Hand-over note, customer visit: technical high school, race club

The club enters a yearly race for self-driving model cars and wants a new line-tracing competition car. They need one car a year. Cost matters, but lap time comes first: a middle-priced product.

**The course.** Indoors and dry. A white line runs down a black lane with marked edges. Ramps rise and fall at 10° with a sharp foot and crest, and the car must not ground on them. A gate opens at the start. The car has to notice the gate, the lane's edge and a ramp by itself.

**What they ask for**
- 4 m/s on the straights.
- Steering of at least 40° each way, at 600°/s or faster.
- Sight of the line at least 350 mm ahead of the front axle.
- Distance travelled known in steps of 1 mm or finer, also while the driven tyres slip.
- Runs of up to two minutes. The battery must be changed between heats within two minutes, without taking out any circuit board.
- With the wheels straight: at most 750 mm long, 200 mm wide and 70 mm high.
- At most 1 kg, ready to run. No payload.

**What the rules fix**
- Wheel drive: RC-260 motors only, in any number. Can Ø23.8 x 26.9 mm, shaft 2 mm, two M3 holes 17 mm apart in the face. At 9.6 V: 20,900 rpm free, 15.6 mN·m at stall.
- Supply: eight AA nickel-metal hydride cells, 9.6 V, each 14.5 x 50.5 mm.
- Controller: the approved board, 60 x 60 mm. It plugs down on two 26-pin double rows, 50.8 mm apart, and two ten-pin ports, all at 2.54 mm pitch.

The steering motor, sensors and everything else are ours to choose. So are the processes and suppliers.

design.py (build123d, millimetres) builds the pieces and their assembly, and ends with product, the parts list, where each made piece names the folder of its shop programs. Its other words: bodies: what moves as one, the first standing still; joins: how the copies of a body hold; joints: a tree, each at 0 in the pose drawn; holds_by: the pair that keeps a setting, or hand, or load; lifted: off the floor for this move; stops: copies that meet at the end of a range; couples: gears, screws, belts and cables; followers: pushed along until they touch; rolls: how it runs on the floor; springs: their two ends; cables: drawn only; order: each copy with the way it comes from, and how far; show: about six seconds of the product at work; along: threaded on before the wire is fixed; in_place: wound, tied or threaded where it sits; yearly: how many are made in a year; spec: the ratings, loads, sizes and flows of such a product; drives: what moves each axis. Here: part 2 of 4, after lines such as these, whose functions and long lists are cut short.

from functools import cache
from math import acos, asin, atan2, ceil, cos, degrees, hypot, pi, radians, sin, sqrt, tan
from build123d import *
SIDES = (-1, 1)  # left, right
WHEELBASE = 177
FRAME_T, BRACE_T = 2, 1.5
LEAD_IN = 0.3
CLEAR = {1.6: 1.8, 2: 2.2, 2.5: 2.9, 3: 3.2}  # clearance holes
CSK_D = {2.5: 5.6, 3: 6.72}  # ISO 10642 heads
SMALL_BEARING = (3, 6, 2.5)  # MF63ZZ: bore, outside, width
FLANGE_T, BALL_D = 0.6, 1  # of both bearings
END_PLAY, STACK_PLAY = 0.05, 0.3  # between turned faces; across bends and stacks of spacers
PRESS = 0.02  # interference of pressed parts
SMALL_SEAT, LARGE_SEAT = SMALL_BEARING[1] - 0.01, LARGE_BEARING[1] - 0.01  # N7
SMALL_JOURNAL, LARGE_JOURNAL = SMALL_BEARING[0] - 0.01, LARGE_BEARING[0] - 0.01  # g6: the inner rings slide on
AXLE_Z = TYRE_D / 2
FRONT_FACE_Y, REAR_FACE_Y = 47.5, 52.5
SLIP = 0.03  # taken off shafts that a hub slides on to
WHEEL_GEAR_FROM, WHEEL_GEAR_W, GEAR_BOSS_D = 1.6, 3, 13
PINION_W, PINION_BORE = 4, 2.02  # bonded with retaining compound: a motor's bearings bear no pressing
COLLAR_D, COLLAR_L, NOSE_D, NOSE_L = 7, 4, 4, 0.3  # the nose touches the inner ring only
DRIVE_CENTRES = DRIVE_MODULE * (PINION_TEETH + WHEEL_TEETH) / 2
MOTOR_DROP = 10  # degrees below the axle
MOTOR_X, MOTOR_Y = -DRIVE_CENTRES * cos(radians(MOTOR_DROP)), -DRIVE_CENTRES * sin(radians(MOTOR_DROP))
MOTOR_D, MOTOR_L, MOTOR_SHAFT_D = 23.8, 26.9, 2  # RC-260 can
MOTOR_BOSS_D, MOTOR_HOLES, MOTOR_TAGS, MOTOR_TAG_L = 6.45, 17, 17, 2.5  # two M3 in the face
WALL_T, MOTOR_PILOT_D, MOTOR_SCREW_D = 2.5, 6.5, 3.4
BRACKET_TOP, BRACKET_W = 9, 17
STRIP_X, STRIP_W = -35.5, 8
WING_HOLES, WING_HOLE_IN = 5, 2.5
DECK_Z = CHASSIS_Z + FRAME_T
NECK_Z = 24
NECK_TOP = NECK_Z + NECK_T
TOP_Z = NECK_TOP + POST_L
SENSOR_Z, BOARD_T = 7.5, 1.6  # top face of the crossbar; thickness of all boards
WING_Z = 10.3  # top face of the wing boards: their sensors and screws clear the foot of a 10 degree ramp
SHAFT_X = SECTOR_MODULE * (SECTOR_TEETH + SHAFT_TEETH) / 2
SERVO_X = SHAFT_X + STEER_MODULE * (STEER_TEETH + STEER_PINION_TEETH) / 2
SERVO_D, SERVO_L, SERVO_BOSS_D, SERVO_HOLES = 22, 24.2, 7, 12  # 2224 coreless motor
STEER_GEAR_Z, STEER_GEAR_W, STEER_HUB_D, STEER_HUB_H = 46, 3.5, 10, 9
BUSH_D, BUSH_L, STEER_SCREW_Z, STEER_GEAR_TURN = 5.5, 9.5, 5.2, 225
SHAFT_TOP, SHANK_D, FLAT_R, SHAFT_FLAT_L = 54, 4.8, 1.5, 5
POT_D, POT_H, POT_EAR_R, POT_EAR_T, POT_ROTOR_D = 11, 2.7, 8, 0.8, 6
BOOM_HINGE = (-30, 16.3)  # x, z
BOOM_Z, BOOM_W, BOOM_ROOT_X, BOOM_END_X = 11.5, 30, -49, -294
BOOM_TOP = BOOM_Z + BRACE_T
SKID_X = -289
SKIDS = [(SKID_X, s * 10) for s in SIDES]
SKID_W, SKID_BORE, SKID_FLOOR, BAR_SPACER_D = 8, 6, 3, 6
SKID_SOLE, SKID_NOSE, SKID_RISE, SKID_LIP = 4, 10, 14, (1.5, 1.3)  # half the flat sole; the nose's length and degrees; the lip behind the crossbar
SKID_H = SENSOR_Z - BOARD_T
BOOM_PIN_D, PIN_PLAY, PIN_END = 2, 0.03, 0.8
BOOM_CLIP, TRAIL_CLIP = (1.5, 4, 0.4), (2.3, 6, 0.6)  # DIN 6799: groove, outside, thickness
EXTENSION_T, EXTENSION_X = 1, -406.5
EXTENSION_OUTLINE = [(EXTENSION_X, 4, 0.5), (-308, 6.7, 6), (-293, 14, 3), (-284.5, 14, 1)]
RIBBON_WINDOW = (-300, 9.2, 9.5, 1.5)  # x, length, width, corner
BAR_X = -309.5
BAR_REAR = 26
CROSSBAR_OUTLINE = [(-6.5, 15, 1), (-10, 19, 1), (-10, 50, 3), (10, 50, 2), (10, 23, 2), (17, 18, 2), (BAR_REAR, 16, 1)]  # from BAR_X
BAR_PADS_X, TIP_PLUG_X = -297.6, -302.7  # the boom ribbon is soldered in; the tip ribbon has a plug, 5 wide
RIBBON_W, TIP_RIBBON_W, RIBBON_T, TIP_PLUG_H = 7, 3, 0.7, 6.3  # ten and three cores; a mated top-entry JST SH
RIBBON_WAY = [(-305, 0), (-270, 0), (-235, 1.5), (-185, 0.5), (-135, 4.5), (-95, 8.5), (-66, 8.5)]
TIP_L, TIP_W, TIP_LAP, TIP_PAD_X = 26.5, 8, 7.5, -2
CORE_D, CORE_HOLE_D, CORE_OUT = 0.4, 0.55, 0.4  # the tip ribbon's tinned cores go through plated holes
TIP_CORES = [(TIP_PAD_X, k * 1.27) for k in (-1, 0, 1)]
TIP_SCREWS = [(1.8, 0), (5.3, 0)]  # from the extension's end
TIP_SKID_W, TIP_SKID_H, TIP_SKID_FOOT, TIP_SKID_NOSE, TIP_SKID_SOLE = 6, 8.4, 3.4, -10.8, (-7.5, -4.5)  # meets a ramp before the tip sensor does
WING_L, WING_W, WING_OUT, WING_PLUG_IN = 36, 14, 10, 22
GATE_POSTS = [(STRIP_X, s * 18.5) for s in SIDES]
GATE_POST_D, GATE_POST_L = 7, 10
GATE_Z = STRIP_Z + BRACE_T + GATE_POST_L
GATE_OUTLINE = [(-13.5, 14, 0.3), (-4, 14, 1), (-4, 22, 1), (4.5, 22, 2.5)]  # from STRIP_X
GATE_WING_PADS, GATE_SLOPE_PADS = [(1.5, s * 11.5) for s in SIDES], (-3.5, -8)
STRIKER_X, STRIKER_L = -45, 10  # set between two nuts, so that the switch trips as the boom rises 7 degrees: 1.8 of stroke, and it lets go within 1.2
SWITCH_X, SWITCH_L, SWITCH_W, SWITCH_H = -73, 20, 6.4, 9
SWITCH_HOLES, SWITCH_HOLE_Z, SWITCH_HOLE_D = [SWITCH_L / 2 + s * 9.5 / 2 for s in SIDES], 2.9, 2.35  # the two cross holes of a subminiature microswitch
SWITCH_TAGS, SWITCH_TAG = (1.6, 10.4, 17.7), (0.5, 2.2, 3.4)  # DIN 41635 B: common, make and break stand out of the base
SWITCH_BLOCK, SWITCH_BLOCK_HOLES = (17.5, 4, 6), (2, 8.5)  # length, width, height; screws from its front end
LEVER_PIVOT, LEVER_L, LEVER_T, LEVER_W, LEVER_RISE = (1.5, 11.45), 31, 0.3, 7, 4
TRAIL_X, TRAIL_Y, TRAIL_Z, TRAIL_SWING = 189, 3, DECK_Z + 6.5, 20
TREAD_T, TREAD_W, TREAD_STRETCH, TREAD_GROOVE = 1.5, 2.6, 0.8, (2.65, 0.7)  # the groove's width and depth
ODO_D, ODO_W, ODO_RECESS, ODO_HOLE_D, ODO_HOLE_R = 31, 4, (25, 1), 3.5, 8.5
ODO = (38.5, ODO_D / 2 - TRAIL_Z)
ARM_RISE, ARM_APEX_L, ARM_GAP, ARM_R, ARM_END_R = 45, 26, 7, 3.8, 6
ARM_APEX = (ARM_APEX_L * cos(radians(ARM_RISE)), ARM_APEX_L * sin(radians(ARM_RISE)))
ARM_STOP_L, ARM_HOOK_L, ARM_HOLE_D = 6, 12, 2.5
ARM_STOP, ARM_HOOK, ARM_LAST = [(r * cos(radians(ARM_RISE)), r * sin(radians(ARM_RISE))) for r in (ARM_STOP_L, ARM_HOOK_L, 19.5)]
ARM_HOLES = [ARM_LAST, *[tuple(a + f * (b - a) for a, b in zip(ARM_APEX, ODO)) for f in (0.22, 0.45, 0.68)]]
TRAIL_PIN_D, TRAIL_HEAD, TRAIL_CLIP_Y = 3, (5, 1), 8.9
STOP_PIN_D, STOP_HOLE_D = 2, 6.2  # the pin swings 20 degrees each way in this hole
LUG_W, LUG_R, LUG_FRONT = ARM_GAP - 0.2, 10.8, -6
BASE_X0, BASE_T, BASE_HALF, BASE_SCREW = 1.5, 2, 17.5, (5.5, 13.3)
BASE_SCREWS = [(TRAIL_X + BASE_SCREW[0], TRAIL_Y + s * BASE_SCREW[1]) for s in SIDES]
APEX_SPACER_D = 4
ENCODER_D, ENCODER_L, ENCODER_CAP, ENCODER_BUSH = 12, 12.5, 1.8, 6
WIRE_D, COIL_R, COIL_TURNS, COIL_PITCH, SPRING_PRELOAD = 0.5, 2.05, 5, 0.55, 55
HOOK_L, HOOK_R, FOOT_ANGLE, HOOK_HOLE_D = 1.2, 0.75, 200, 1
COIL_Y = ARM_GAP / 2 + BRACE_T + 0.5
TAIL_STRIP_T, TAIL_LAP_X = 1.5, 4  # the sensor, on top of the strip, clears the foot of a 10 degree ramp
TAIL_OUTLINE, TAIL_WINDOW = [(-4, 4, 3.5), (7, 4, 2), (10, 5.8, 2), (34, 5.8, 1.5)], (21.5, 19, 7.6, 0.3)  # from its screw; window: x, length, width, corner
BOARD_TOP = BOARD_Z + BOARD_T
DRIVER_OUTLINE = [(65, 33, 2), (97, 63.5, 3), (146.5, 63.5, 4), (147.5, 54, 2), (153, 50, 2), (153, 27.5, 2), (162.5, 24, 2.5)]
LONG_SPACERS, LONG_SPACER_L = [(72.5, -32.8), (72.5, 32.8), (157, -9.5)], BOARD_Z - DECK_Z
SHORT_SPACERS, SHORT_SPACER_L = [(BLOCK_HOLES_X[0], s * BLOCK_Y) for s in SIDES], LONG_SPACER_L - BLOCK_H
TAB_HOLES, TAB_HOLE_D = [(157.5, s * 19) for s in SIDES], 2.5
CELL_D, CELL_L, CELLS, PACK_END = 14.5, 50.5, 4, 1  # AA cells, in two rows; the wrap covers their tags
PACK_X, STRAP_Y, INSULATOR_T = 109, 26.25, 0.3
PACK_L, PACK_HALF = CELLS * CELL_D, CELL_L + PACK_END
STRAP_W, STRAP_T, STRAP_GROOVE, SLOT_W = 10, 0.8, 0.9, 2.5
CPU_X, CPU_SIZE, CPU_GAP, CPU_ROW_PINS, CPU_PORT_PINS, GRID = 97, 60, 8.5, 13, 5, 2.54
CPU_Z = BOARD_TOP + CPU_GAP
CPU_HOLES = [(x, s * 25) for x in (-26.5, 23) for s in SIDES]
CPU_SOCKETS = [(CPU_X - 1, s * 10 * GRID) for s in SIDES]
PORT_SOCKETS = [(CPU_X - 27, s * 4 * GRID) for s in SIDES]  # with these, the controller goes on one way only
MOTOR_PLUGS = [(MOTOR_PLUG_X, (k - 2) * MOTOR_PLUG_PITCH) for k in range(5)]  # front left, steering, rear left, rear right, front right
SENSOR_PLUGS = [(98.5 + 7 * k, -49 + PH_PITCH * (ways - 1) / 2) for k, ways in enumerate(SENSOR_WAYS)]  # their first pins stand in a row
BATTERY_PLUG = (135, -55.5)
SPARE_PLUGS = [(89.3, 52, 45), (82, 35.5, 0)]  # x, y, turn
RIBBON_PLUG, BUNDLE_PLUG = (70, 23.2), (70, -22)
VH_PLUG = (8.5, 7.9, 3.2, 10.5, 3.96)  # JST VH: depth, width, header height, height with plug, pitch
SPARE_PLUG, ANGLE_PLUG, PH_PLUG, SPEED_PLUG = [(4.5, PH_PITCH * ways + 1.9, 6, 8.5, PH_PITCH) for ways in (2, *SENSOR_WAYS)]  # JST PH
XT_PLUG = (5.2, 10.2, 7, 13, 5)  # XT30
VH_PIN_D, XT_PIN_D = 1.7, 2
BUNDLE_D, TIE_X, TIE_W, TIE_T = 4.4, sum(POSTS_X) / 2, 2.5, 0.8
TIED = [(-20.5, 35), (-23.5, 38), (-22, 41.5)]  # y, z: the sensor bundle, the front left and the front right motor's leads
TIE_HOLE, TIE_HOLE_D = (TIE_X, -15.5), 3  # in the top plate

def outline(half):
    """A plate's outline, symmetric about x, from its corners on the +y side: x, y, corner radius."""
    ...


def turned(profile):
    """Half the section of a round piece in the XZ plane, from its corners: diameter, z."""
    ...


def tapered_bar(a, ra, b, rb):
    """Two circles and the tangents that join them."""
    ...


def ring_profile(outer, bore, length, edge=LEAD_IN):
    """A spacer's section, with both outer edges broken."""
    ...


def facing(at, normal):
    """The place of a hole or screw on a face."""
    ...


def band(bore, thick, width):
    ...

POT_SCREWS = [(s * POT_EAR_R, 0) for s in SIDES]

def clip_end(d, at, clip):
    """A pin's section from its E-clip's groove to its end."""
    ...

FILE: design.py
def make_switch_block():
    """The slope switch is screwed to its side; the origin is under its front end."""
    with BuildPart() as part:
        Box(*SWITCH_BLOCK, align=(Align.MIN, Align.CENTER, Align.MIN))
        with Locations(*[(x, 0) for x in SWITCH_BLOCK_HOLES], *[facing((x, 0, SWITCH_HOLE_Z), (0, 1, 0)) for x in SWITCH_HOLES]):
            Hole(2 / 2)  # M2
    return part.part


EXTENSION_TAPS = [(EXTENSION_X + x, y) for x, y in TIP_SCREWS]


def make_tip_extension():
    with BuildPart() as part:
        with BuildSketch():
            add(outline(EXTENSION_OUTLINE))
            with Locations((RIBBON_WINDOW[0], 0)):  # both ribbons go down to the crossbar here
                RectangleRounded(*RIBBON_WINDOW[1:], mode=Mode.SUBTRACT)
        extrude(amount=EXTENSION_T)
        with Locations(*SKIDS):
            Hole(CLEAR[3] / 2)
        with Locations(*EXTENSION_TAPS):
            Hole(1.6 / 2)  # M1.6
    return part.part


BAR_SPACER_PROFILE = ring_profile(BAR_SPACER_D, CLEAR[3], BOOM_Z - SENSOR_Z)
GATE_POST_PROFILE = ring_profile(GATE_POST_D, 2.5, GATE_POST_L)


def skid_side():
    """A ski, from the floor under its screw. The lip behind the crossbar's edge keeps it pointing ahead."""
    nose, lip = -SKID_SOLE - SKID_NOSE, BAR_X + BAR_REAR + 0.1 - SKID_X
    heel, slope = lip + SKID_LIP[0], tan(radians(SKID_RISE))
    with BuildSketch() as side:
        Polygon((-SKID_SOLE, 0), (SKID_SOLE, 0), (heel, (heel - SKID_SOLE) * slope), (heel, SKID_H + SKID_LIP[1]), (lip, SKID_H + SKID_LIP[1]), (lip, SKID_H),
                (nose, SKID_H), (nose, SKID_NOSE * slope), align=None)
        fillet(side.vertices().sort_by_distance((nose, SKID_NOSE * slope, 0))[0], 2)
    return side.sketch


def make_skid():
    """It lies on its side: y is up."""
    with BuildPart() as part:
        extrude(skid_side(), SKID_W)
        with Locations(facing((0, 0, SKID_W / 2), (0, -1, 0))):
            CounterBoreHole(CLEAR[3] / 2, SKID_BORE / 2, SKID_H - SKID_FLOOR, SKID_H)
    return part.part


def tip_skid_side():
    """A shoe under the tip board, from the extension's end."""
    toe, heel = TIP_SKID_SOLE
    with BuildSketch() as side:
        Polygon((TIP_SKID_NOSE, 0), (TIP_SKID_NOSE, (toe - TIP_SKID_NOSE) * tan(radians(SKID_RISE)) - TIP_SKID_H), (toe, -TIP_SKID_H), (heel, -TIP_SKID_H),
                (-0.5, -TIP_SKID_FOOT), (TIP_LAP, -TIP_SKID_FOOT), (TIP_LAP, 0), align=None)
        fillet(side.vertices().sort_by_distance((TIP_SKID_NOSE, -TIP_SKID_H, 0))[0], 1)
        with Locations((TIP_PAD_X, 0)):  # room for the ribbon's solder
            Circle(1.3, mode=Mode.SUBTRACT)
    return side.sketch


def make_tip_skid():
    """It lies on its side: y is up."""
    with BuildPart() as part:
        extrude(tip_skid_side(), TIP_SKID_W)
        with Locations(*[facing((x, 0, TIP_SKID_W / 2), (0, 1, 0)) for x, _ in TIP_SCREWS]):
            Hole(CLEAR[1.6] / 2, TIP_SKID_FOOT)
    return part.part


def make_crossbar_spacer():
    with BuildPart() as part:
        revolve(turned(BAR_SPACER_PROFILE), Axis.Z)
    return part.part


def make_gate_post():
    with BuildPart() as part:
        revolve(turned(GATE_POST_PROFILE), Axis.Z)  # M2.5 through
    return part.part


# ================================================================ trailing unit
LUG_HINGE_Z = TRAIL_Z - DECK_Z


def lug_side():
    """The lug seen from the left, from the hinge."""
    with BuildSketch() as side:
        Circle(LUG_R)
        with Locations((0, -LUG_HINGE_Z)):
            Rectangle(LUG_R, LUG_HINGE_Z, align=Align.MIN)
        with Locations((LUG_FRONT, -LUG_HINGE_Z)):
            Rectangle(2 * LUG_R, 2 * LUG_R, align=Align.MIN, mode=Mode.INTERSECT)
    return side.sketch


def make_trailing_base():
    """The origin lies on the chassis, under the hinge."""
    with BuildPart() as part:
        extrude(Plane(origin=(0, 0, LUG_HINGE_Z), x_dir=(1, 0, 0), z_dir=(0, -1, 0)) * lug_side(), LUG_W / 2, both=True)
        with Locations((BASE_X0, 0, 0)):
            Box(LUG_R - BASE_X0, 2 * BASE_HALF, BASE_T, align=(Align.MIN, Align.CENTER, Align.MIN))
        fillet(part.edges().filter_by(Axis.Z).sort_by_distance((BASE_X0, 0, 0))[:2], 2.6)
        with Locations(*[(BASE_SCREW[0], s * BASE_SCREW[1]) for s in SIDES]):
            Hole(CLEAR[3] / 2)
        for d, (x, z) in ((TRAIL_PIN_D, (0, 0)), (STOP_HOLE_D, ARM_STOP)):
            with Locations(facing((x, 0, LUG_HINGE_Z + z), (0, 1, 0))):
                Hole(d / 2)
    return part.part


def make_trailing_arm():
    with BuildPart() as part:
        with BuildSketch() as side:
            add(tapered_bar((0, 0), ARM_R, ARM_APEX, ARM_R))
            add(tapered_bar(ARM_APEX, ARM_R, ODO, ARM_END_R))
            fillet(side.vertices().sort_by_distance((ARM_APEX[0], ARM_APEX[1] - 1.5 * ARM_R, 0))[0], 3)
        extrude(amount=BRACE_T)
        for d, points in ((TRAIL_PIN_D, [(0, 0)]), (STOP_PIN_D + SLIP, [ARM_STOP]), (HOOK_HOLE_D, [ARM_HOOK]), (CLEAR[2], [ARM_APEX]), (ARM_HOLE_D, ARM_HOLES),
                          (SMALL_SEAT, [ODO])):  # the last takes the encoder's bush on the left and an MF63ZZ on the right
            with Locations(*points):
                Hole(d / 2)
    return part.part


APEX_SPACER_PROFILE = ring_profile(APEX_SPACER_D, 2, ARM_GAP, 0.2)


def make_arm_spacer():
    with BuildPart() as part:
        revolve(turned(APEX_SPACER_PROFILE), Axis.Z)  # M2 through
    return part.part


ARM_OUT = ARM_GAP / 2 + BRACE_T
TRAIL_PIN_PROFILE = [(0, -ARM_OUT - END_PLAY - TRAIL_HEAD[1]), (TRAIL_HEAD[0], -ARM_OUT - END_PLAY - TRAIL_HEAD[1]), (TRAIL_HEAD[0], -ARM_OUT - END_PLAY),
                     (TRAIL_PIN_D - PIN_PLAY, -ARM_OUT - END_PLAY), *clip_end(TRAIL_PIN_D - PIN_PLAY, TRAIL_CLIP_Y, TRAIL_CLIP)]


def make_trailing_pin():
    with BuildPart() as part:
        revolve(turned(TRAIL_PIN_PROFILE), Axis.Z)
    return part.part


# the spring, in the arm's plane: x to the rear, y up, z to the left
LEG_ANGLE = ARM_RISE + degrees(asin(COIL_R / ARM_HOOK_L))
LEG_L = (ARM_HOOK_L ** 2 - COIL_R ** 2) ** 0.5
COIL_WRAP = 360 * COIL_TURNS + LEG_ANGLE + 180 - FOOT_ANGLE
COIL_L = COIL_PITCH * COIL_WRAP / 360
COIL_START = Vector(COIL_R * sin(radians(LEG_ANGLE)), -COIL_R * cos(radians(LEG_ANGLE)), -COIL_Y)
COIL_END = Vector(-COIL_R * sin(radians(FOOT_ANGLE)), COIL_R * cos(radians(FOOT_ANGLE)), -COIL_Y - COIL_L)
FOOT_L = (LUG_HINGE_Z - WIRE_D / 2 + COIL_END.Y) / -sin(radians(FOOT_ANGLE))
FOOT_TIP = COIL_END + Vector(cos(radians(FOOT_ANGLE)), sin(radians(FOOT_ANGLE))) * FOOT_L
HOOK_TIP = Vector(*ARM_HOOK, -COIL_Y + HOOK_R + HOOK_L)


def make_trailing_spring():
    """A torsion spring: its hook goes into the right arm, and its foot presses on the chassis. The coils are drawn as a ring."""
    with BuildPart() as part:
        with BuildSketch(Plane.XY.offset(-COIL_Y + WIRE_D / 2)):
            Circle(COIL_R + WIRE_D / 2 + 0.01)
            Circle(COIL_R - WIRE_D / 2 - 0.01, mode=Mode.SUBTRACT)
        extrude(amount=-COIL_L - WIRE_D)
        with BuildLine() as leg:
            FilletPolyline(HOOK_TIP, (*ARM_HOOK, -COIL_Y), COIL_START, radius=HOOK_R)
        with BuildSketch(Plane.XY.offset(HOOK_TIP.Z)):
            with Locations(ARM_HOOK):
                Circle(WIRE_D / 2 - 0.005)
        sweep(path=leg.wire())
        with BuildSketch(Plane(origin=COIL_END, z_dir=FOOT_TIP - COIL_END)):
            Circle(WIRE_D / 2 - 0.005)
        extrude(amount=FOOT_L)
    return part.part


TREAD_BORE = ODO_D - 2 * TREAD_T
ODO_RIM_D, ODO_BORE = TREAD_BORE + TREAD_STRETCH, SMALL_JOURNAL - PRESS  # reamed tight: it holds 40 N mm, and the encoder asks 0.5
ODO_FLANGE_D = ODO_RIM_D + 2 * TREAD_GROOVE[1]
ODO_HOLES = [(ODO_HOLE_R * cos(radians(a)), ODO_HOLE_R * sin(radians(a))) for a in range(30, 360, 60)]


def make_measuring_wheel():
    with BuildPart() as part:
        Cylinder(ODO_FLANGE_D / 2, ODO_W, align=(Align.CENTER, Align.CENTER, Align.MIN))
        with BuildSketch(Plane.XZ):  # the tread's groove
            with Locations((ODO_RIM_D / 2, ODO_W / 2)):
                Rectangle(TREAD_T, TREAD_GROOVE[0], align=(Align.MIN, Align.CENTER))
        revolve(axis=Axis.Z, mode=Mode.SUBTRACT)
        with Locations((0, 0, ODO_W)):
            Hole(ODO_RECESS[0] / 2, ODO_RECESS[1])
        with Locations((0, 0, ODO_W - ODO_RECESS[1])):
            CounterSinkHole(ODO_BORE / 2, ODO_BORE / 2 + LEAD_IN, ODO_W, 90)
        with Locations(*ODO_HOLES):
            Hole(ODO_HOLE_D / 2)
    return part.part


def make_measuring_tread():
    """A ring cut from silicone tube, and stretched over a flange into its groove."""
    return band(TREAD_BORE, TREAD_T, TREAD_W)


def make_tail_strip():
    """The origin is its screw hole."""
    with BuildPart() as part:
        with BuildSketch():
            add(outline(TAIL_OUTLINE))
            with Locations((TAIL_WINDOW[0], 0)):  # the sensor looks down through it
                RectangleRounded(*TAIL_WINDOW[1:], mode=Mode.SUBTRACT)
        extrude(amount=TAIL_STRIP_T)
        Hole(CLEAR[3] / 2)
    return part.part


# ================================================================ circuit boards, drawn bare
def circuit_board(half, thickness, holes):
    with BuildPart() as part:
        extrude(outline(half), thickness)
        for d, points in holes:
            with Locations(*points):
                Hole(d / 2)
    return part.part


DRIVER_HOLES = [(2.7, LONG_SPACERS + SHORT_SPACERS), (TAB_HOLE_D, TAB_HOLES)]
POWER_PINS = [(d, [(x, y + s * sizes[4] / 2) for x, y in plugs for s in SIDES]) for d, sizes, plugs in ((VH_PIN_D, VH_PLUG, MOTOR_PLUGS), (XT_PIN_D, XT_PLUG, [BATTERY_PLUG]))]
CROSSBAR_HOLES = [(CLEAR[3], [(x - BAR_X, y) for x, y in SKIDS])]
GATE_HOLES = [(2.7, [(0, y) for _, y in GATE_POSTS]), (CLEAR[2], [(STRIKER_X - STRIP_X, 0)])]
WING_OUTLINE = [(WING_OUT - WING_L, WING_W / 2, 1), (WING_OUT, WING_W / 2, 1.5)]  # from its screws, +x outward
WING_BOARD_HOLES = [(CLEAR[2], [(0, s * WING_HOLES / 2) for s in SIDES])]
TIP_HOLES = [(CLEAR[1.6], TIP_SCREWS)]
TIP_OUTLINE = [(TIP_LAP - TIP_L, TIP_W / 2, 1.5), (TIP_LAP, TIP_W / 2, 1)]  # from where the lap begins


def make_driver_board():
    return circuit_board(DRIVER_OUTLINE, BOARD_T, DRIVER_HOLES + POWER_PINS)


def make_crossbar_board():
    return circuit_board(CROSSBAR_OUTLINE, BOARD_T, CROSSBAR_HOLES)


def make_gate_board():
    return circuit_board(GATE_OUTLINE, BOARD_T, GATE_HOLES)


def make_wing_board():
    return circuit_board(WING_OUTLINE, BOARD_T, WING_BOARD_HOLES)


def make_tip_board():
    return circuit_board(TIP_OUTLINE, BOARD_T, TIP_HOLES + [(CORE_HOLE_D, TIP_CORES)])


# ================================================================ bought parts
STANDING = (Align.CENTER, Align.CENTER, Align.MIN)
HANGING = (Align.CENTER, Align.CENTER, Align.MAX)
HEADS = {"ISO4762": {2: (3.8, 2, 1.5), 2.5: (4.5, 2.5, 2)}, "ISO7380": {2.5: (4.7, 1.4, 1.5), 3: (5.7, 1.65, 2)},  # diameter, height, key
         "ISO7045": {1.6: (3.2, 1.3, 0), 2: (4, 1.6, 0), 2.5: (5, 2.1, 0), 3: (5.6, 2.4, 0)}, "ISO10642": {2.5: (CSK_D[2.5], 0, 1.5), 3: (CSK_D[3], 0, 2)},
         "ISO4026": {2: (2, 0, 0.9), 2.5: (2.5, 0, 1.3), 3: (3, 0, 1.5)}}
NUTS = {2: (4, 1.6), 2.5: (5, 2), 3: (5.5, 2.4)}  # across flats, height


@cache
def make_screw(standard, d, length):
    head, high, key = HEADS[standard][d]
    top = {"ISO4762": [(d, 0), (head, 0), (head, 0.9 * high), (0.9 * head, high)],
           "ISO7380": [(d, 0), (head, 0), (head, 0.15 * high), (0.9 * head, 0.42 * high), (0.7 * head, 0.78 * high), (0.5 * head, high)],
           "ISO7045": [(d, 0), (head, 0), (head, 0.45 * high), (0.85 * head, 0.8 * high), (0.6 * head, high)],
           "ISO10642": [(d, (d - head) / 2), (head, 0)], "ISO4026": [(d, 0)]}[standard]
    with BuildPart() as part:
        revolve(turned([(0, -length), (0.76 * d, -length), (d, 0.12 * d - length), *top, (0, high)]), Axis.Z)
        with BuildSketch(Plane.XY.offset(high)):
            if key:
                RegularPolygon(key / 2, 6, major_radius=False)
            else:
                Rectangle(0.55 * head, 0.13 * head)
                Rectangle(0.13 * head, 0.55 * head)
        extrude(amount=-0.45 * d, mode=Mode.SUBTRACT)
    return part.part


@cache
def make_nut(d, cap=None):
    """ISO 4032; with cap "insert" ISO 10511, with "dome" DIN 1587."""
    flats, high = NUTS[d]
    with BuildPart() as part:
        with BuildSketch():
            RegularPolygon(flats / 2, 6, major_radius=False)
        extrude(amount=high)
        revolve(turned([(0, 0), (flats, 0), (1.2 * flats, 0.17 * high), (1.2 * flats, 0.83 * high), (flats, high), (0, high)]), Axis.Z, mode=Mode.INTERSECT)
        if cap:
            with Locations((0, 0, high)):
                Cylinder(2.6, 1.6 if cap == "insert" else 3.6, align=STANDING)
            fillet(part.edges().sort_by(Axis.Z)[-1], 0.5 if cap == "insert" else 2.4)
        Hole(d / 2, 4.3)
    return part.part


@cache
def make_washer():
    with BuildPart() as part:  # ISO 7089 M3
        Cylinder(7 / 2, 0.5, align=STANDING)
        Hole(3.2 / 2)
    return part.part


@cache
def make_dowel(d, length):
    with BuildPart() as part:
        Cylinder(d / 2, length, align=STANDING)
        chamfer(part.edges().filter_by(GeomType.CIRCLE), d / 10)
    return part.part


@cache
def make_clip(groove, outside, thick):
    with BuildPart() as part:
        with BuildSketch():
            Circle(outside / 2)
            Circle(groove / 2, mode=Mode.SUBTRACT)
            Rectangle(outside, 0.85 * groove, align=(Align.MIN, Align.CENTER), mode=Mode.SUBTRACT)
        extrude(amount=thick)
    return part.part


def raceway(bore, outside, width):
    """The inner ring's outer diameter, and the middle of the balls."""
    return bore + 0.42 * (outside - bore), FLANGE_T - width / 2


@cache
def make_outer_ring(bore, outside, width):
    """z = 0 is the face of the flange that bears on the seat; the body points to -z."""
    gap, middle = raceway(bore, outside, width)
    with BuildPart() as part:
        revolve(turned([(gap + 0.1, FLANGE_T - width + 0.1), (outside - 1, FLANGE_T - width + 0.1), (outside - 1, FLANGE_T - width), (outside, FLANGE_T - width), (outside, 0),
                        (outside + 1.2, 0), (outside + 1.2, FLANGE_T), (outside - 1, FLANGE_T), (outside - 1, FLANGE_T - 0.1), (gap + 0.1, FLANGE_T - 0.1)]), Axis.Z)
        with Locations((0, 0, middle)):
            Torus(gap / 2, BALL_D / 2 + 0.03, mode=Mode.SUBTRACT)
    return part.part


@cache
def make_inner_ring(bore, outside, width):
    """With its balls, drawn as a ring."""
    gap, middle = raceway(bore, outside, width)
    with BuildPart() as part:
        with Locations((0, 0, middle)):
            Cylinder(gap / 2, width)
            Torus(gap / 2, BALL_D / 2)
        Hole(bore / 2)
    return part.part


@cache
def make_hex_spacer(d, length, stud):
    """Tapped from z = 0; its other end has a stud, or is tapped too."""
    with BuildPart() as part:
        with BuildSketch():
            RegularPolygon(5 / 2, 6, major_radius=False)
        extrude(amount=length)
        Hole(d / 2, 7)
        with Locations((0, 0, length)):
            if stud:
                Cylinder(d / 2, stud, align=STANDING)
            else:
                Hole(d / 2, 7)
    return part.part


def make_drive_motor():
    """z = 0 is the mounting face."""
    with BuildPart() as part:
        Cylinder(MOTOR_D / 2, MOTOR_L, align=HANGING)
        fillet(part.edges().sort_by(Axis.Z)[-1], 1.5)
        chamfer(part.edges().sort_by(Axis.Z)[0], 0.4)
        Cylinder(MOTOR_BOSS_D / 2, 1.6, align=STANDING)
        with Locations((0, 0, -MOTOR_L)):
            Cylinder(8 / 2, 1.7, align=HANGING)
            with GridLocations(MOTOR_TAGS, 0, 2, 1):  # terminals
                Box(0.5, 2, MOTOR_TAG_L, align=HANGING)
            with GridLocations(0, MOTOR_D, 1, 2):  # crimps that hold the end cap
                Box(3, 2, 3.5, align=STANDING, mode=Mode.SUBTRACT)
        with Locations((0, 0, -MOTOR_L / 2)):  # the pressed lines that hold the magnets
            with GridLocations(0, MOTOR_D, 1, 2):
                Box(0.5, 0.8, 11, mode=Mode.SUBTRACT)
        with GridLocations(MOTOR_HOLES, 0, 2, 1):
            Hole(3 / 2, 4.5)
        Hole(MOTOR_SHAFT_D / 2 + 0.03, MOTOR_L - 1)
    return part.part


def motor_shaft(inside, outside):
    with BuildPart() as part:
        with Locations((0, 0, -inside)):
            Cylinder(MOTOR_SHAFT_D / 2, inside + outside, align=STANDING)
        chamfer(part.edges().sort_by(Axis.Z)[-1], 0.2)
    return part.part


PINION_FROM = WHEEL_GEAR_FROM + (WHEEL_GEAR_W - PINION_W) / 2
STEER_PINION_Z = STEER_GEAR_Z + (STEER_GEAR_W - PINION_W) / 2


def make_drive_rotor():
    return motor_shaft(MOTOR_L - 1.1, WALL_T + PINION_FROM + PINION_W)


def make_suppressor():
    """A disc capacitor across a motor's terminals; z = 0 is the motor's end face."""
    with BuildPart() as part:
        with Locations((0, 6.5, -1.2)):
            Cylinder(2, 2)
        fillet(part.edges().filter_by(GeomType.CIRCLE), 0.8)
        for s in SIDES:
            with BuildLine() as lead:
                FilletPolyline((s * 1, 6.5, -1.2), (s * (MOTOR_TAGS / 2 - 0.48), 4, -1.2), (s * (MOTOR_TAGS / 2 - 0.48), -0.8, -1.2), radius=1)
            with BuildSketch(Plane(origin=lead.wire() @ 0, z_dir=lead.wire() % 0)):
                Circle(0.25)
            sweep(path=lead.wire())
    return part.part


def make_steering_motor():
    with BuildPart() as part:
        Cylinder(SERVO_D / 2, SERVO_L, align=HANGING)
        chamfer(part.edges().filter_by(GeomType.CIRCLE), 0.4)
        Cylinder(SERVO_BOSS_D / 2 - 0.01, FRAME_T, align=STANDING)
        with Locations((0, 0, -SERVO_L)):
            with GridLocations(8, 0, 2, 1):  # terminals
                Box(1.5, 0.4, 2.5, align=HANGING)
        with GridLocations(0, SERVO_HOLES, 1, 2):
            Hole(2 / 2, 3.7)
        Hole(MOTOR_SHAFT_D / 2 + 0.03, SERVO_L - 1)
    return part.part

def make_steering_rotor():
    return motor_shaft(SERVO_L - 1.1, STEER_PINION_Z + PINION_W - TOP_Z)


def make_potentiometer():
    with BuildPart() as part:
        with BuildSketch():
            SlotCenterToCenter(2 * POT_EAR_R, 4.6)
        extrude(amount=POT_EAR_T)
        Cylinder(POT_D / 2, POT_H, align=STANDING)
        with Locations((0, POT_D / 2, 0)):  # terminal block
            Box(6, 4, 2, align=STANDING)
        Hole(POT_ROTOR_D / 2 + 0.05)
        with Locations(*POT_SCREWS):
            Hole(CLEAR[2] / 2)
    return part.part


def make_potentiometer_rotor():
    with BuildPart() as part:
        with BuildSketch(Plane.XY.offset(0.1)):
            Circle(POT_ROTOR_D / 2)
            Circle(LARGE_JOURNAL / 2, mode=Mode.SUBTRACT)
            with Locations((-FLAT_R, 0)):
                Rectangle(0.8, 3, align=(Align.MAX, Align.CENTER))
        extrude(amount=POT_H - 0.1)
    return part.part


def make_slope_switch():
    """The origin is under its front end."""
    with BuildPart() as part:
        Box(SWITCH_L, SWITCH_W, SWITCH_H, align=(Align.MIN, Align.CENTER, Align.MIN))
        with Locations((LEVER_PIVOT[0], 0, SWITCH_H)):  # the lever's bearing
            Box(3, SWITCH_W, LEVER_PIVOT[1] - SWITCH_H + 1.2, align=STANDING)
        with Locations((LEVER_PIVOT[0], 0, LEVER_PIVOT[1] - 1)):
            Box(3, SWITCH_W - 2, 3, align=STANDING, mode=Mode.SUBTRACT)
        with Locations(facing((LEVER_PIVOT[0], 0, LEVER_PIVOT[1]), (0, 1, 0))):
            Hole(0.55)
        with Locations(*[(x, 0) for x in SWITCH_TAGS]):
            Box(*SWITCH_TAG, align=HANGING)
        with Locations(*[facing((x, 0, SWITCH_HOLE_Z), (0, 1, 0)) for x in SWITCH_HOLES]):
            Hole(SWITCH_HOLE_D / 2)
    return part.part


def make_slope_lever():
    """The origin is its pivot. With the boom level, the striker holds it LEVER_RISE above the angle at which it trips."""
    with BuildPart() as part:
        with BuildSketch(Plane.XY.offset(-LEVER_T / 2)):
            Rectangle(3, SWITCH_W - 2.2, align=(Align.MIN, Align.CENTER))
            with Locations((2, 0)):
                Rectangle(LEVER_L - 2, LEVER_W, align=(Align.MIN, Align.CENTER))
            with Locations((3.5, 0)):
                Rectangle(10.5, LEVER_W - 2, align=(Align.MIN, Align.CENTER), mode=Mode.SUBTRACT)
        extrude(amount=LEVER_T)
        Cylinder(0.5, SWITCH_W, rotation=(90, 0, 0))
    return part.part


ENCODER_NUT_T = 1.6


def make_encoder():
    """z = 0 is the face that bears on the arm."""
    with BuildPart() as part:
        Cylinder(ENCODER_D / 2, ENCODER_L, align=HANGING)
        chamfer(part.edges().sort_by(Axis.Z)[-1], 0.4)
        Cylinder(ENCODER_BUSH / 2, BRACE_T + ENCODER_NUT_T + 0.3, align=STANDING)
        Hole(SMALL_BEARING[0] / 2 + 0.03, 8)
    return part.part


def make_encoder_cap():
    with BuildPart() as part:
        with Locations((0, 0, -ENCODER_L)):
            Cylinder(ENCODER_D / 2, ENCODER_CAP, align=HANGING)
        fillet(part.edges().sort_by(Axis.Z)[0], 0.8)
    return part.part


def make_encoder_shaft():
    with BuildPart() as part:
        with Locations((0, 0, -7.9)):
            Cylinder(SMALL_JOURNAL / 2, 7.9 + 2 * ARM_OUT + 0.8, align=STANDING)
        chamfer(part.edges().sort_by(Axis.Z)[-1], LEAD_IN)
    return part.part


def make_encoder_nut():
    with BuildPart() as part:
        with BuildSketch():
            RegularPolygon(8 / 2, 6, major_radius=False)
            Circle(ENCODER_BUSH / 2, mode=Mode.SUBTRACT)
        extrude(amount=ENCODER_NUT_T)
    return part.part


def flat_cable(width, plan, side):
    """A ribbon, from its middle line in plan and in side view."""
    with BuildPart() as part:
        with BuildSketch():
            with BuildLine() as way:
                FilletPolyline(*plan, radius=150) if len(plan) > 2 else Line(*plan)
            trace(way.edges(), width)
        extrude(amount=2 * BOOM_TOP)
        with BuildSketch(Plane.XZ):
            with BuildLine() as way:
                FilletPolyline(*side, radius=RIBBON_BEND)
            trace(way.edges(), RIBBON_T)
        extrude(amount=BOOM_W, both=True, mode=Mode.INTERSECT)
    return part.part


ON_BOOM, ON_EXTENSION, TIP_PLUG_TOP = BOOM_TOP + RIBBON_T / 2, BOOM_TOP + EXTENSION_T + RIBBON_T / 2, SENSOR_Z + TIP_PLUG_H
RIBBON_BEND = 3 * RIBBON_T
TIP_RIBBON_END = (TIP_PLUG_X - RIBBON_BEND, TIP_PLUG_TOP + RIBBON_BEND)
RIBBON_END = (*RIBBON_WAY[-1], ON_BOOM)


def make_boom_ribbon():
    """The length that is taped to the boom; its free ends are among the cables."""
    step = EXTENSION_OUTLINE[-1][0]
    return flat_cable(RIBBON_W, RIBBON_WAY, [(BAR_PADS_X + RIBBON_BEND, ON_EXTENSION), (step + 0.5, ON_EXTENSION), (step + 7, ON_BOOM), (RIBBON_END[0], ON_BOOM)])


def make_tip_ribbon():
    pad = EXTENSION_X + TIP_PAD_X
    sheath = flat_cable(TIP_RIBBON_W, [(pad - 1, 0), (TIP_PLUG_X + 1, 0)],
                        [(pad, BOOM_TOP), (pad, ON_EXTENSION + 0.8), (pad + 4.5, ON_EXTENSION + 0.8), (pad + 10, ON_EXTENSION),
                         (TIP_PLUG_X - 11, ON_EXTENSION), (TIP_PLUG_X - 4, TIP_RIBBON_END[1]), TIP_RIBBON_END])
    with BuildPart() as part:
        add(sheath)
        with BuildSketch(Plane((EXTENSION_X, 0, BOOM_TOP))):
            with Locations(*TIP_CORES):
                Circle(CORE_D / 2)
        extrude(amount=-BOARD_T - CORE_OUT)
    return part.part


def make_cable_tie():
    """Round the front leads, and through the top plate."""
    anchor = TIE_HOLE[1] - sqrt(TIE_HOLE_D ** 2 - TIE_W ** 2) / 2 - sqrt(BUNDLE_D ** 2 - FRAME_T ** 2) / 2, TOP_Z + FRAME_T / 2
    with BuildPart() as part:
        for grow, mode in ((TIE_T, Mode.ADD), (0, Mode.SUBTRACT)):
            with BuildSketch(Plane.YZ):
                Polygon(anchor, *TIED[::-1], align=None)
                offset(amount=BUNDLE_D / 2 + grow)
            extrude(amount=TIE_W / 2, both=True, mode=mode)
        with Locations((0, TIED[1][0] - BUNDLE_D / 2, TIED[1][1])):  # its lock
            Box(TIE_W + 1.5, 3, 3.5, align=(Align.CENTER, Align.MAX, Align.CENTER))
    return part.part


def make_battery_pack():
    """Eight AA cells in shrink wrap, two rows of four, end to end. Both leads leave its left end."""
    with BuildPart() as part:
        with BuildSketch(Plane.XZ):
            with Locations((0, CELL_D / 2)):
                with GridLocations(CELL_D - 0.01, 0, CELLS, 1):
                    Circle(CELL_D / 2)
                Rectangle(PACK_L - CELL_D, CELL_D - 2)
        extrude(amount=PACK_HALF, both=True)
    return part.part


def make_battery_strap():
    """z = 0 is the chassis's underside."""
    high = FRAME_T + INSULATOR_T + CELL_D - STRAP_GROOVE
    with BuildPart() as part:
        for grow, mode in ((STRAP_T, Mode.ADD), (0, Mode.SUBTRACT)):
            with BuildSketch(Plane.XZ) as loop:
                with Locations((0, STRAP_GROOVE - grow)):
                    Rectangle(PACK_L + 2 * grow, high + 2 * grow, align=(Align.CENTER, Align.MIN))
                fillet(loop.vertices().group_by(Axis.Y)[-1], CELL_D / 2 + grow)
            extrude(amount=STRAP_W / 2, both=True, mode=mode)
    return part.part


# ---------------------------------------------------------------- the large parts on the driver board
def plug_body(sizes, grow=0):
    """A plug's section, with the rib that keys it."""
    depth, width = sizes[:2]
    with BuildSketch() as section:
        Rectangle(depth - 1.8 + grow, width - 1.2 + grow)
        Rectangle(depth / 2 - 0.5 + grow / 2, 2 + grow, align=(Align.MIN, Align.CENTER))
    return section.sketch


@cache
def make_socket(sizes):
    depth, width, high = sizes[:3]
    with BuildPart() as part:
        Box(depth, width, high, align=STANDING)
        extrude(Pos(0, 0, 1) * plug_body(sizes, -2 * PRESS), high, mode=Mode.SUBTRACT)
    return part.part


@cache
def make_plug(sizes):
    depth, width, low, high, pitch = sizes
    with BuildPart() as part:
        extrude(Pos(0, 0, 1) * plug_body(sizes), high - 1)
        with Locations((0, 0, high)):
            Box(depth - 1.2, width, 1, align=HANGING)  # finger grip
            with GridLocations(0, pitch, 1, int(width // pitch) if pitch < 3 else 2):
                Box(0.6 * pitch, 0.6 * pitch, 2, align=HANGING, mode=Mode.SUBTRACT)
    return part.part


def make_code_switch():
    with BuildPart() as part:
        Box(10, 10, 6, align=STANDING)
        chamfer(part.edges().group_by(Axis.Z)[-1], 0.3)
        with Locations((0, 0, 6)):
            Hole(2.05, 2)
            with PolarLocations(3.5, 16):  # ticks
                Box(1.2, 0.3, 0.4, mode=Mode.SUBTRACT)
    return part.part


def make_code_rotor():
    with BuildPart() as part:
        with Locations((0, 0, 4)):
            Cylinder(2, 2.2, align=STANDING)
        with Locations((0, 0, 6.2)):
            Box(3, 0.6, 1.6, mode=Mode.SUBTRACT)
    return part.part


def make_toggle():
    with BuildPart() as part:
        Box(7, 4.5, 5.5, align=STANDING)
        Cylinder(2.1, 8, align=STANDING)
        with Locations(Location((0, 0, 7), (0, -14, 0))):
            Cone(0.8, 1.1, 6, align=STANDING)
        fillet(part.edges().filter_by(GeomType.CIRCLE).sort_by(Axis.Z)[-1], 0.7)
    return part.part


def make_regulator():
    """A TO-252 regulator, its tab toward +y, with a finned sink bonded on top."""
    with BuildPart() as part:
        Box(6.5, 6.1, 2.3, align=STANDING)
        with Locations((0, 3.5)):
            Box(5.3, 1.2, 0.5, align=STANDING)
        with Locations((0, -4.4)):
            with GridLocations(4.56, 0, 2, 1):
                Box(0.8, 2.9, 0.5, align=STANDING)
        with Locations((0, 0, 2.3)):
            Box(5.5, 6.5, 12.7, align=STANDING)
        with Locations(*[(0, 0, z) for z in range(6, 16, 3)]):
            Box(8, 9, 1.6, align=HANGING)
        with Locations((0, 0, 15)):
            Hole(1.1, 4)
    return part.part


@cache
def make_pin_socket(pins):
    with BuildPart() as part:
        Box(pins * GRID, 2 * GRID, CPU_GAP - 1, align=STANDING)
        with Locations((0, 0, CPU_GAP - 1)):
            with GridLocations(GRID, GRID, pins, 2):
                Box(0.64, 0.64 - PRESS, 6, align=HANGING, mode=Mode.SUBTRACT)  # the contacts spring on to the pins
    return part.part


# ---------------------------------------------------------------- the approved controller; z = 0 is the underside of its board
CPU_ROWS, CPU_PORTS = [[(x - CPU_X, y) for x, y in sockets] for sockets in (CPU_SOCKETS, PORT_SOCKETS)]


def make_controller():
    with BuildPart() as part:
        with BuildSketch():
            RectangleRounded(CPU_SIZE, CPU_SIZE, 1)
            with Locations(*CPU_HOLES):
                Circle(1.6, mode=Mode.SUBTRACT)
            for places, counts in ((CPU_ROWS, (CPU_ROW_PINS, 2)), (CPU_PORTS, (2, CPU_PORT_PINS))):
                with Locations(*places):
                    with GridLocations(GRID, GRID, *counts):
                        Rectangle(0.64, 0.64, mode=Mode.SUBTRACT)
        extrude(amount=BOARD_T)
    return part.part


@cache
def make_pins(pins):
    with BuildPart() as part:
        Box(pins * GRID, 2 * GRID, 1, align=HANGING)
        with GridLocations(GRID, GRID, pins, 2):
            with Locations((0, 0, -6)):
                Box(0.64, 0.64, 6 + BOARD_T, align=STANDING)
            with Locations((0, 0, BOARD_T)):
                Cone(0.8, 0.3, 0.9, align=STANDING)  # solder
    return part.part


def make_controller_chip():
    """LQFP-80."""
    with BuildPart() as part:
        Box(12, 12, 1.5, align=STANDING)
        chamfer(part.edges().group_by(Axis.Z)[-1], 0.3)
        with GridLocations(0.5, 0, 20, 1):
            Box(0.22, 14, 0.5, align=STANDING)
        with GridLocations(0, 0.5, 1, 20):
            Box(14, 0.22, 0.5, align=STANDING)
    return part.part


def make_controller_crystal():
    with BuildPart() as part:
        with BuildSketch():
            SlotOverall(11, 4.5, rotation=90)
        extrude(amount=0.5)
        with BuildSketch():
            SlotOverall(10, 3.6, rotation=90)
        extrude(amount=3.5)
        fillet(part.edges().group_by(Axis.Z)[-1], 0.4)
    return part.part


def make_controller_capacitor():
    with BuildPart() as part:
        Box(5.3, 5.3, 0.8, align=STANDING)
        Cylinder(2.5, 5.5, align=STANDING)
        fillet(part.edges().sort_by(Axis.Z)[-1], 0.4)
    return part.part


@cache
def make_controller_port(ways):
    """JST XH header."""
    width = 2.5 * ways + 2.4
    with BuildPart() as part:
        Box(5.7, width, 7, align=STANDING)
        with Locations((0, 0, 1.5)):
            Box(4.2, width - 1.5, 7, align=STANDING, mode=Mode.SUBTRACT)
        with GridLocations(0, 2.5, 1, ways):
            Box(0.64, 0.64, 6, align=STANDING)
    return part.part


def make_controller_header():
    with BuildPart() as part:
        Box(2 * GRID, 5 * GRID, 2.5, align=STANDING)
        with GridLocations(GRID, GRID, 2, 5):
            Box(0.64, 0.64, 8, align=STANDING)
    return part.part


def make_controller_switch():
    with BuildPart() as part:
        Box(10, 3.6, 5, align=STANDING)
        with Locations((0, 0, 5)):
            Box(4.5, 1.8, 1, align=HANGING, mode=Mode.SUBTRACT)
        with Locations((-1.2, 0, 4)):
            Box(1.6, 1.4, 2.5, align=STANDING)
    return part.part


def make_controller_resistor():
    """0805, with its end caps."""
    with BuildPart() as part:
        Box(2, 1.15, 0.5, align=STANDING)
        with GridLocations(1.6, 0, 2, 1):
            Box(0.4, 1.25, 0.6, align=STANDING)
    return part.part


def make_controller_diode():
    """SMA."""
    with BuildPart() as part:
        Box(2.6, 4.3, 2.1, align=STANDING)
        chamfer(part.edges().group_by(Axis.Z)[-1], 0.3)
        Box(1.5, 5.2, 1, align=STANDING)
    return part.part


def make_controller_button():
    with BuildPart() as part:
        Box(3.6, 6, 3.3, align=STANDING)
        Box(1.5, 3, 4.3, align=STANDING)
    return part.part


# ================================================================ places
DRIVES = [(x, s, face) for x, face in ((0, FRONT_FACE_Y), (WHEELBASE, REAR_FACE_Y)) for s in SIDES]  # front left, front right, rear left, rear right
AXLES = [Location((x, s * face, AXLE_Z), (-90 * s, 0, 0)) for x, s, face in DRIVES]  # z outward
UPRIGHT = [axle * Rot(0, 0, 0 if s < 0 else 180) for axle, (_, s, _) in zip(AXLES, DRIVES)]  # y up
MESHED = [Rot(0, 0, 180 - s * MOTOR_DROP) for _, s, _ in DRIVES]
WHEELS = [axle * turn for axle, turn in zip(AXLES, MESHED)]
MOTORS = [axle * Pos(MOTOR_X, -s * MOTOR_Y, -WALL_T) * Rot(0, 0, 0 if s < 0 else 180) for axle, (_, s, _) in zip(AXLES, DRIVES)]
PINIONS = [wheel * Pos(DRIVE_CENTRES, 0, PINION_FROM) for wheel in WHEELS]
COLLARS = [axle * Pos(0, 0, -BRACKET_W - FLANGE_T - END_PLAY - NOSE_L - COLLAR_L) * Rot(0, 0, 90) for axle in UPRIGHT]
BRACKETS = [Location((x, s * face, AXLE_Z), (90, 0, 0)) for x, s, face in DRIVES]
FLIP = Rot(180, 0, 0)
TRAIL = Location((TRAIL_X, TRAIL_Y, TRAIL_Z), (90, 0, 0))  # x to the rear, y up, z to the left
ENCODER = TRAIL * Pos(*ODO, ARM_OUT) * FLIP
SMALL_BEARINGS = [*[axle * seat for axle in AXLES for seat in (Pos(), Pos(0, 0, -BRACKET_W) * FLIP)], Pos(SHAFT_X, 0, DECK_Z), TRAIL * Pos(*ODO, -ARM_GAP / 2)]
LARGE_BEARINGS = [Pos(0, 0, DECK_Z), Pos(0, 0, NECK_Z) * FLIP, Pos(SHAFT_X, 0, TOP_Z) * FLIP]
STEER_GEAR = Location((SHAFT_X, 0, STEER_GEAR_Z), (0, 0, STEER_GEAR_TURN))
BOOM_PIN = Location((BOOM_HINGE[0], 0, BOOM_HINGE[1]), (90, 0, 0))
LEVER_AT = (SWITCH_X + LEVER_PIVOT[0], 0, BOOM_TOP + LEVER_PIVOT[1])
STRIKER_Z = LEVER_AT[2] + (STRIKER_X + 0.76 - LEVER_AT[0]) * tan(radians(LEVER_RISE)) + LEVER_T / 2 / cos(radians(LEVER_RISE))  # the rear edge of its tip bears
SKID_PLACES = [Location((x, y + SKID_W / 2, 0), (90, 0, 0)) for x, y in SKIDS]
TIP_BOARD_Z = BOOM_TOP - BOARD_T
WINGS = [Location((STRIP_X, s * (FRONT_FACE_Y - WING_HOLE_IN), WING_Z - BOARD_T), (0, 0, 90 * s)) for s in SIDES]
TAIL_Z = DECK_Z + BASE_T
TAIL_X, TAIL_BOARD_Z = BASE_SCREWS[1][0] + TAIL_LAP_X + TIP_LAP, TAIL_Z + TAIL_STRIP_T
BASE_SEATS = [Pos(*BASE_SCREWS[0], TAIL_Z), Pos(*BASE_SCREWS[1], TAIL_BOARD_Z)]
PACK_Z = DECK_Z + INSULATOR_T
SPARES = [Location((x, y, BOARD_TOP), (0, 0, turn + 90)) for x, y, turn in SPARE_PLUGS]
CPU_TOP = Pos(CPU_X, 0, CPU_Z + BOARD_T)
CPU_RESISTORS = [Pos(9.5, y) for y in (-2, -5.8, -9.6)] + [Location((x, 5, 0), (0, 0, 90)) for x in (-15.5, -12.5)]
WASHER_T = 0.5


# ================================================================ wiring
UP, DOWN, AHEAD, BACK, LEFT, RIGHT = (0, 0, 1), (0, 0, -1), (-1, 0, 0), (1, 0, 0), (0, -1, 0), (0, 1, 0)
LEAD_D, TWIST, BATTERY_LEAD_D = 1.8, 34, 2.1  # 0.5 mm2 motor leads; 1.25 mm2 battery leads
SENSOR_LEAD_D = 1.3
RED, GREY, WRAP = "#d8322a plastic", "#c9c6c0 plastic", "#e4e6ee plastic"


def on(body, *points):
    """Points of a way: a place, or a place and its heading."""
    return [(body, p) if isinstance(p[0], (int, float)) else (body, *p) for p in points]


def headed(way):
    """Gives a heading to each point that has none, from its neighbours."""
    at = [Vector(p[1]) for p in way]
    legs = [(b - a).normalized() for a, b in zip(at, at[1:])]
    return [(p[0], at[k], Vector(p[2]).normalized() if len(p) > 2 else (legs[max(k - 1, 0)] + legs[min(k, len(legs) - 1)]).normalized()) for k, p in enumerate(way)]


def cable(d, finish, way):
    return {"d": d, "finish": finish, "through": [[body, [round(v, 2) for v in at], [round(v, 3) for v in to]] for body, at, to in headed(way)]}


def ribbon(cores, way):
    """Cores side by side, lying flat."""
    return [cable(RIBBON_T, GREY, [(body, at + Vector(-to.Y, to.X).normalized() * RIBBON_T * (k - (cores - 1) / 2), to) for body, at, to in headed(way)]) for k in range(cores)]


def twisted(starts, way, plug):
    """A red and a black lead, each from its own first points, twisted along way, into a motor plug."""
    ends, line = plug_ends(MOTOR_PLUGS[plug - 1], VH_PLUG), Edge.make_spline([Vector(p) for p in way])
    steps, side, marks = ceil(4 * line.length / TWIST), Vector(starts[0][-1][1]) - Vector(starts[1][-1][1]), []
    for t in (k / steps for k in range(steps + 1)):
        side = (side - (line % t) * side.dot(line % t)).normalized()
        marks.append((t, side))
    across = Vector(ends[0][0][1]) - Vector(ends[1][0][1])
    last = degrees(atan2(side.cross(across).dot(line % 1), side.dot(across)))
    turn = last + 360 * round(line.length / TWIST - last / 360)
    return [cable(LEAD_D, finish, start + [("frame", line @ t + side.rotate(Axis((0, 0, 0), line % t), turn * t) * s * LEAD_D / 2) for t, side in marks] + end)
            for s, finish, start, end in zip((1, -1), (RED, "black plastic"), starts, ends)]


def motor_tag(k, end, heading):
    """Where a lead leaves a drive motor: its front (-1) or rear (1) terminal."""
    x, s, face = DRIVES[k]
    return (x + MOTOR_X + end * MOTOR_TAGS / 2, s * (face - WALL_T - MOTOR_L - MOTOR_TAG_L), AXLE_Z + MOTOR_Y + 1), heading


def plug_ends(at, sizes):
    return [on("frame", ((at[0], at[1] - e * sizes[4] / 2, BOARD_TOP + sizes[3]), DOWN)) for e in SIDES]


def pack_lead(cell):
    """Where a lead leaves the pack's left end."""
    return (PACK_X + (cell - (CELLS - 1) / 2) * CELL_D, -PACK_HALF, PACK_Z + CELL_D / 2), (0, -1, 0.2)


def wiring():
    side_entry, sensor_plug = BOARD_TOP + BUNDLE_D / 2, [((*at, BOARD_TOP + PH_PLUG[3]), DOWN) for at in SENSOR_PLUGS]
    servo_tag = [((SERVO_X + e * 4, -0.2, TOP_Z - SERVO_L - 1.5), (1, -1, -0.3)) for e in SIDES]
    encoder_tag = (TRAIL_X + ODO[0] - ENCODER_D / 2, TRAIL_Y - ARM_OUT - ENCODER_L - ENCODER_CAP / 2, TRAIL_Z + ODO[1]), (-1, 0.5, 0.3)
    wrapped = [(150, 4.5, 48), (136, 1, 43.5), (126, -8, 39)]
    return [
        # both ribbons, down through the extension's window to the crossbar
        *ribbon(10, on("boom", ((BAR_PADS_X, 0, SENSOR_Z), (0.02, 0, 1)), ((BAR_PADS_X + 0.1, 0, ON_EXTENSION - RIBBON_BEND), (0.02, 0, 1)), ((BAR_PADS_X + RIBBON_BEND, 0, ON_EXTENSION), BACK))),
        *ribbon(3, on("boom", ((TIP_PLUG_X, 0, TIP_PLUG_TOP), (-0.05, 0, 1)), ((TIP_RIBBON_END[0], 0, TIP_RIBBON_END[1]), AHEAD))),
        # the boom ribbon's free loop, right of the gear to the driver board
        *ribbon(10, on("boom", (RIBBON_END, BACK), (-56, 8.5, 18.5)) + on("carrier", (-43, 9, 23.5), (-31, 10, 25), (-15, 12, 29))
                + on("frame", (-3, 16.5, 38.5), (10, 21, 48.5), (28, 21.5, 52.5), (46.5, 17.5, 49.5), (56, 19.5, 39.5), ((RIBBON_PLUG[0] - 3, RIBBON_PLUG[1], BOARD_TOP + 1.5), BACK))),
        # gate board to driver board: six cores in spiral wrap
        cable(BUNDLE_D, WRAP, on("carrier", ((STRIP_X + 4.5, 0, GATE_Z - BUNDLE_D / 2), BACK), (-15.5, 1.5, 33.5), (-2, 0, 39.5))
              + on("frame", (16.5, -8.5, 38), (30, -17, 35.5), ((TIE_X, *TIED[0]), BACK), (55, -21, 35), ((BUNDLE_PLUG[0] - 3, BUNDLE_PLUG[1], side_entry), BACK))),
        # wing boards to gate board; the slope switch's common and make terminals, under the boom and up beside the hinge
        *[cable(SENSOR_LEAD_D, GREY, on("carrier", ((STRIP_X, s * (FRONT_FACE_Y - WING_HOLE_IN - WING_PLUG_IN), WING_Z), (-0.5, 0, 1)), (-42, s * 23, 17), (-42.5, s * 19, 24),
                                        ((STRIP_X + x, y, GATE_Z - 0.5), (0.7, 0, 1)))) for s, (x, y) in zip(SIDES, GATE_WING_PADS)],
        *[cable(RIBBON_T, "black plastic", on("boom", ((SWITCH_X + x + SWITCH_TAG[0] / 2, s * 0.5, BOOM_TOP - SWITCH_TAG[2] + 0.4), (1, -0.2, -0.5)), (-55, -3 + s * 0.5, 8.8), (-49.5 + s * 0.5, -8, 8.8),
                                              (-46 + s * 0.5, -14, 10), (-46.5 + s * 0.5, -16, 17))
                + on("carrier", (-42 + s * 0.5, -13, 24.5), ((STRIP_X + GATE_SLOPE_PADS[0], GATE_SLOPE_PADS[1] + s * GRID / 4, GATE_Z - 0.5), UP))) for s, x in zip(SIDES, SWITCH_TAGS)],
        # front motors and steering motor: past the pivot, left of the gear, then over the controller. The bight ahead of the pivot is the slack for full lock
        *twisted([on("carrier", motor_tag(0, -1, (0, 1, 0.3)), (-23.5, -7.5, 21.5), (-22.5, -2.5, 25.5), (-21.5, -6.5, 30.5), (-15, -12, 33.5), (-7, -14, 38.5)),
                  on("carrier", motor_tag(0, 1, (-0.3, 1, 0.2)), (-12, -9, 20), (-17.5, -7, 23.5), (-17.5, -11.5, 28), (-12, -15, 32), (-5.5, -16, 37.5))],
                 [(5, -16.5, 43.5), (18.5, -18.5, 41), (30, -22.5, 38.5), (TIE_X, *TIED[1]), (55, -23, 40), (67, -24, 48), (97, -26.5, 46.5), (115.5, -28, 51), (137, -32, 53.5)], 1),
        *twisted([on("carrier", motor_tag(1, -1, (0.3, -1, 0.1)), (-20, 5, 21.5), (-16, -4, 28), (-10, -7, 34), (-5, -8.5, 39.5)),
                  on("carrier", motor_tag(1, 1, (-0.7, -1, 0.1)), (-14, 5, 21), (-13, -2.5, 27), (-9, -4.7, 32.5), (-4.5, -6, 39))],
                 [(5, -10, 44.5), (18, -14, 43), (30, -20.5, 43.5), (TIE_X, *TIED[2]), (55, -19.5, 44.5), (68, -20.5, 48.5), (88, -22, 47), (108, -22.5, 47.5), (125, -23.5, 53), (135.5, -13, 50),
                  (139, 6, 52), (143, 29, 53)], 5),
        *twisted([on("frame", servo_tag[0], (47.5, -6, 13)), on("frame", servo_tag[1], (50.5, -5.5, 14))],
                 [(56, -12, 13.5), (59, -22, 18), (59, -27.5, 29), (57, -27.5, 42), (63, -20, 51), (76, -19, 51), (99.5, -23.5, 50.5), (121, -27.5, 55), (141, -20.5, 53)], 2),
        # rear motors
        *twisted([on("frame", motor_tag(2, -1, (0.5, 1, 0.4)), (161, -15.5, 23)), on("frame", motor_tag(2, 1, (-0.2, 1, 0.7)))], [(169, -12, 28.5), (168.5, -7.5, 35), (164, -5, 49), (155, -2, 52.5)], 3),
        *twisted([on("frame", motor_tag(3, -1, (0.5, -1, 0.4)), (161, 14.5, 21.5)), on("frame", motor_tag(3, 1, (-0.2, -1, 0.7)))], [(165.5, 11, 25), (165.5, 7.5, 39.5), (164, 9, 48), (155, 14, 52.5)], 4),
        # battery
        cable(BATTERY_LEAD_D, RED, on("frame", pack_lead(0), (91, -60, 22), (99, -66.5, 29), (107, -67.5, 38), (117, -62.5, 50.5), (129, -55, 55.5)) + plug_ends(BATTERY_PLUG, XT_PLUG)[0]),
        cable(BATTERY_LEAD_D, "black plastic", on("frame", pack_lead(1), (103, -61, 22), (107, -68, 30), (113, -69.5, 41.5), (126, -61.5, 56.5)) + plug_ends(BATTERY_PLUG, XT_PLUG)[1]),
        # potentiometer; tail sensor and encoder, which cross the bridges in spiral wrap and pass under the controller
        cable(SENSOR_LEAD_D, GREY, on("frame", ((3, POT_D / 2 + 1, NECK_TOP + 1), BACK), (14, 6.5, 27.5), (24, 6, 28), (30.5, 9, 32), (33, 16.5, 36), (41.5, 20, 36), (52.5, 18.5, 35),
                                      (61.5, 8, 33), (63.5, -5, 30), (63, -22, 30), (65, -35, 34), (77, -39, 44), (93, -45, 49), sensor_plug[0])),
        cable(SENSOR_LEAD_D, "white plastic", on("frame", ((TAIL_X - TIP_PAD_X, BASE_SCREWS[1][1], TAIL_BOARD_Z + BOARD_T), (-0.5, 0, 1)), (201, 17, 22), (189, 16, 23), (177, 8, 24),
                                                (170, 2, 32), (163, 3, 44), *[(x, y + 0.7, z) for x, y, z in wrapped], (116.5, -18, 38), (114, -29, 38.5), (111.5, -37, 45), (107.5, -43, 48.5), sensor_plug[1])),
        cable(1.6, "#e8b4b0 plastic", on("trailing arm", encoder_tag, (216, -8.5, 20.5), (210, -4.5, 24))
              + on("frame", (196, -7, 23), (185, -8.5, 21.5), (174, -5, 27), (171, -2, 39), (163, 1, 48), *[(x, y - 0.8, z) for x, y, z in wrapped], (118.5, -19, 38), (115.7, -29, 38.5), (114, -36, 45),
                   (113, -42, 48.5), sensor_plug[2])),
        cable(4, WRAP, on("frame", *wrapped)),
        # the spare lead, parked beside the controller
        cable(0.8, "white plastic", on("frame", ((*SPARE_PLUGS[1][:2], BOARD_TOP + SPARE_PLUG[3]), UP), (79.5, 38, 46), (75.5, 35, 45), (81, 31.5, 42), (88, 32, 38), ((90.5, 32.5, BOARD_TOP), DOWN))),
    ]
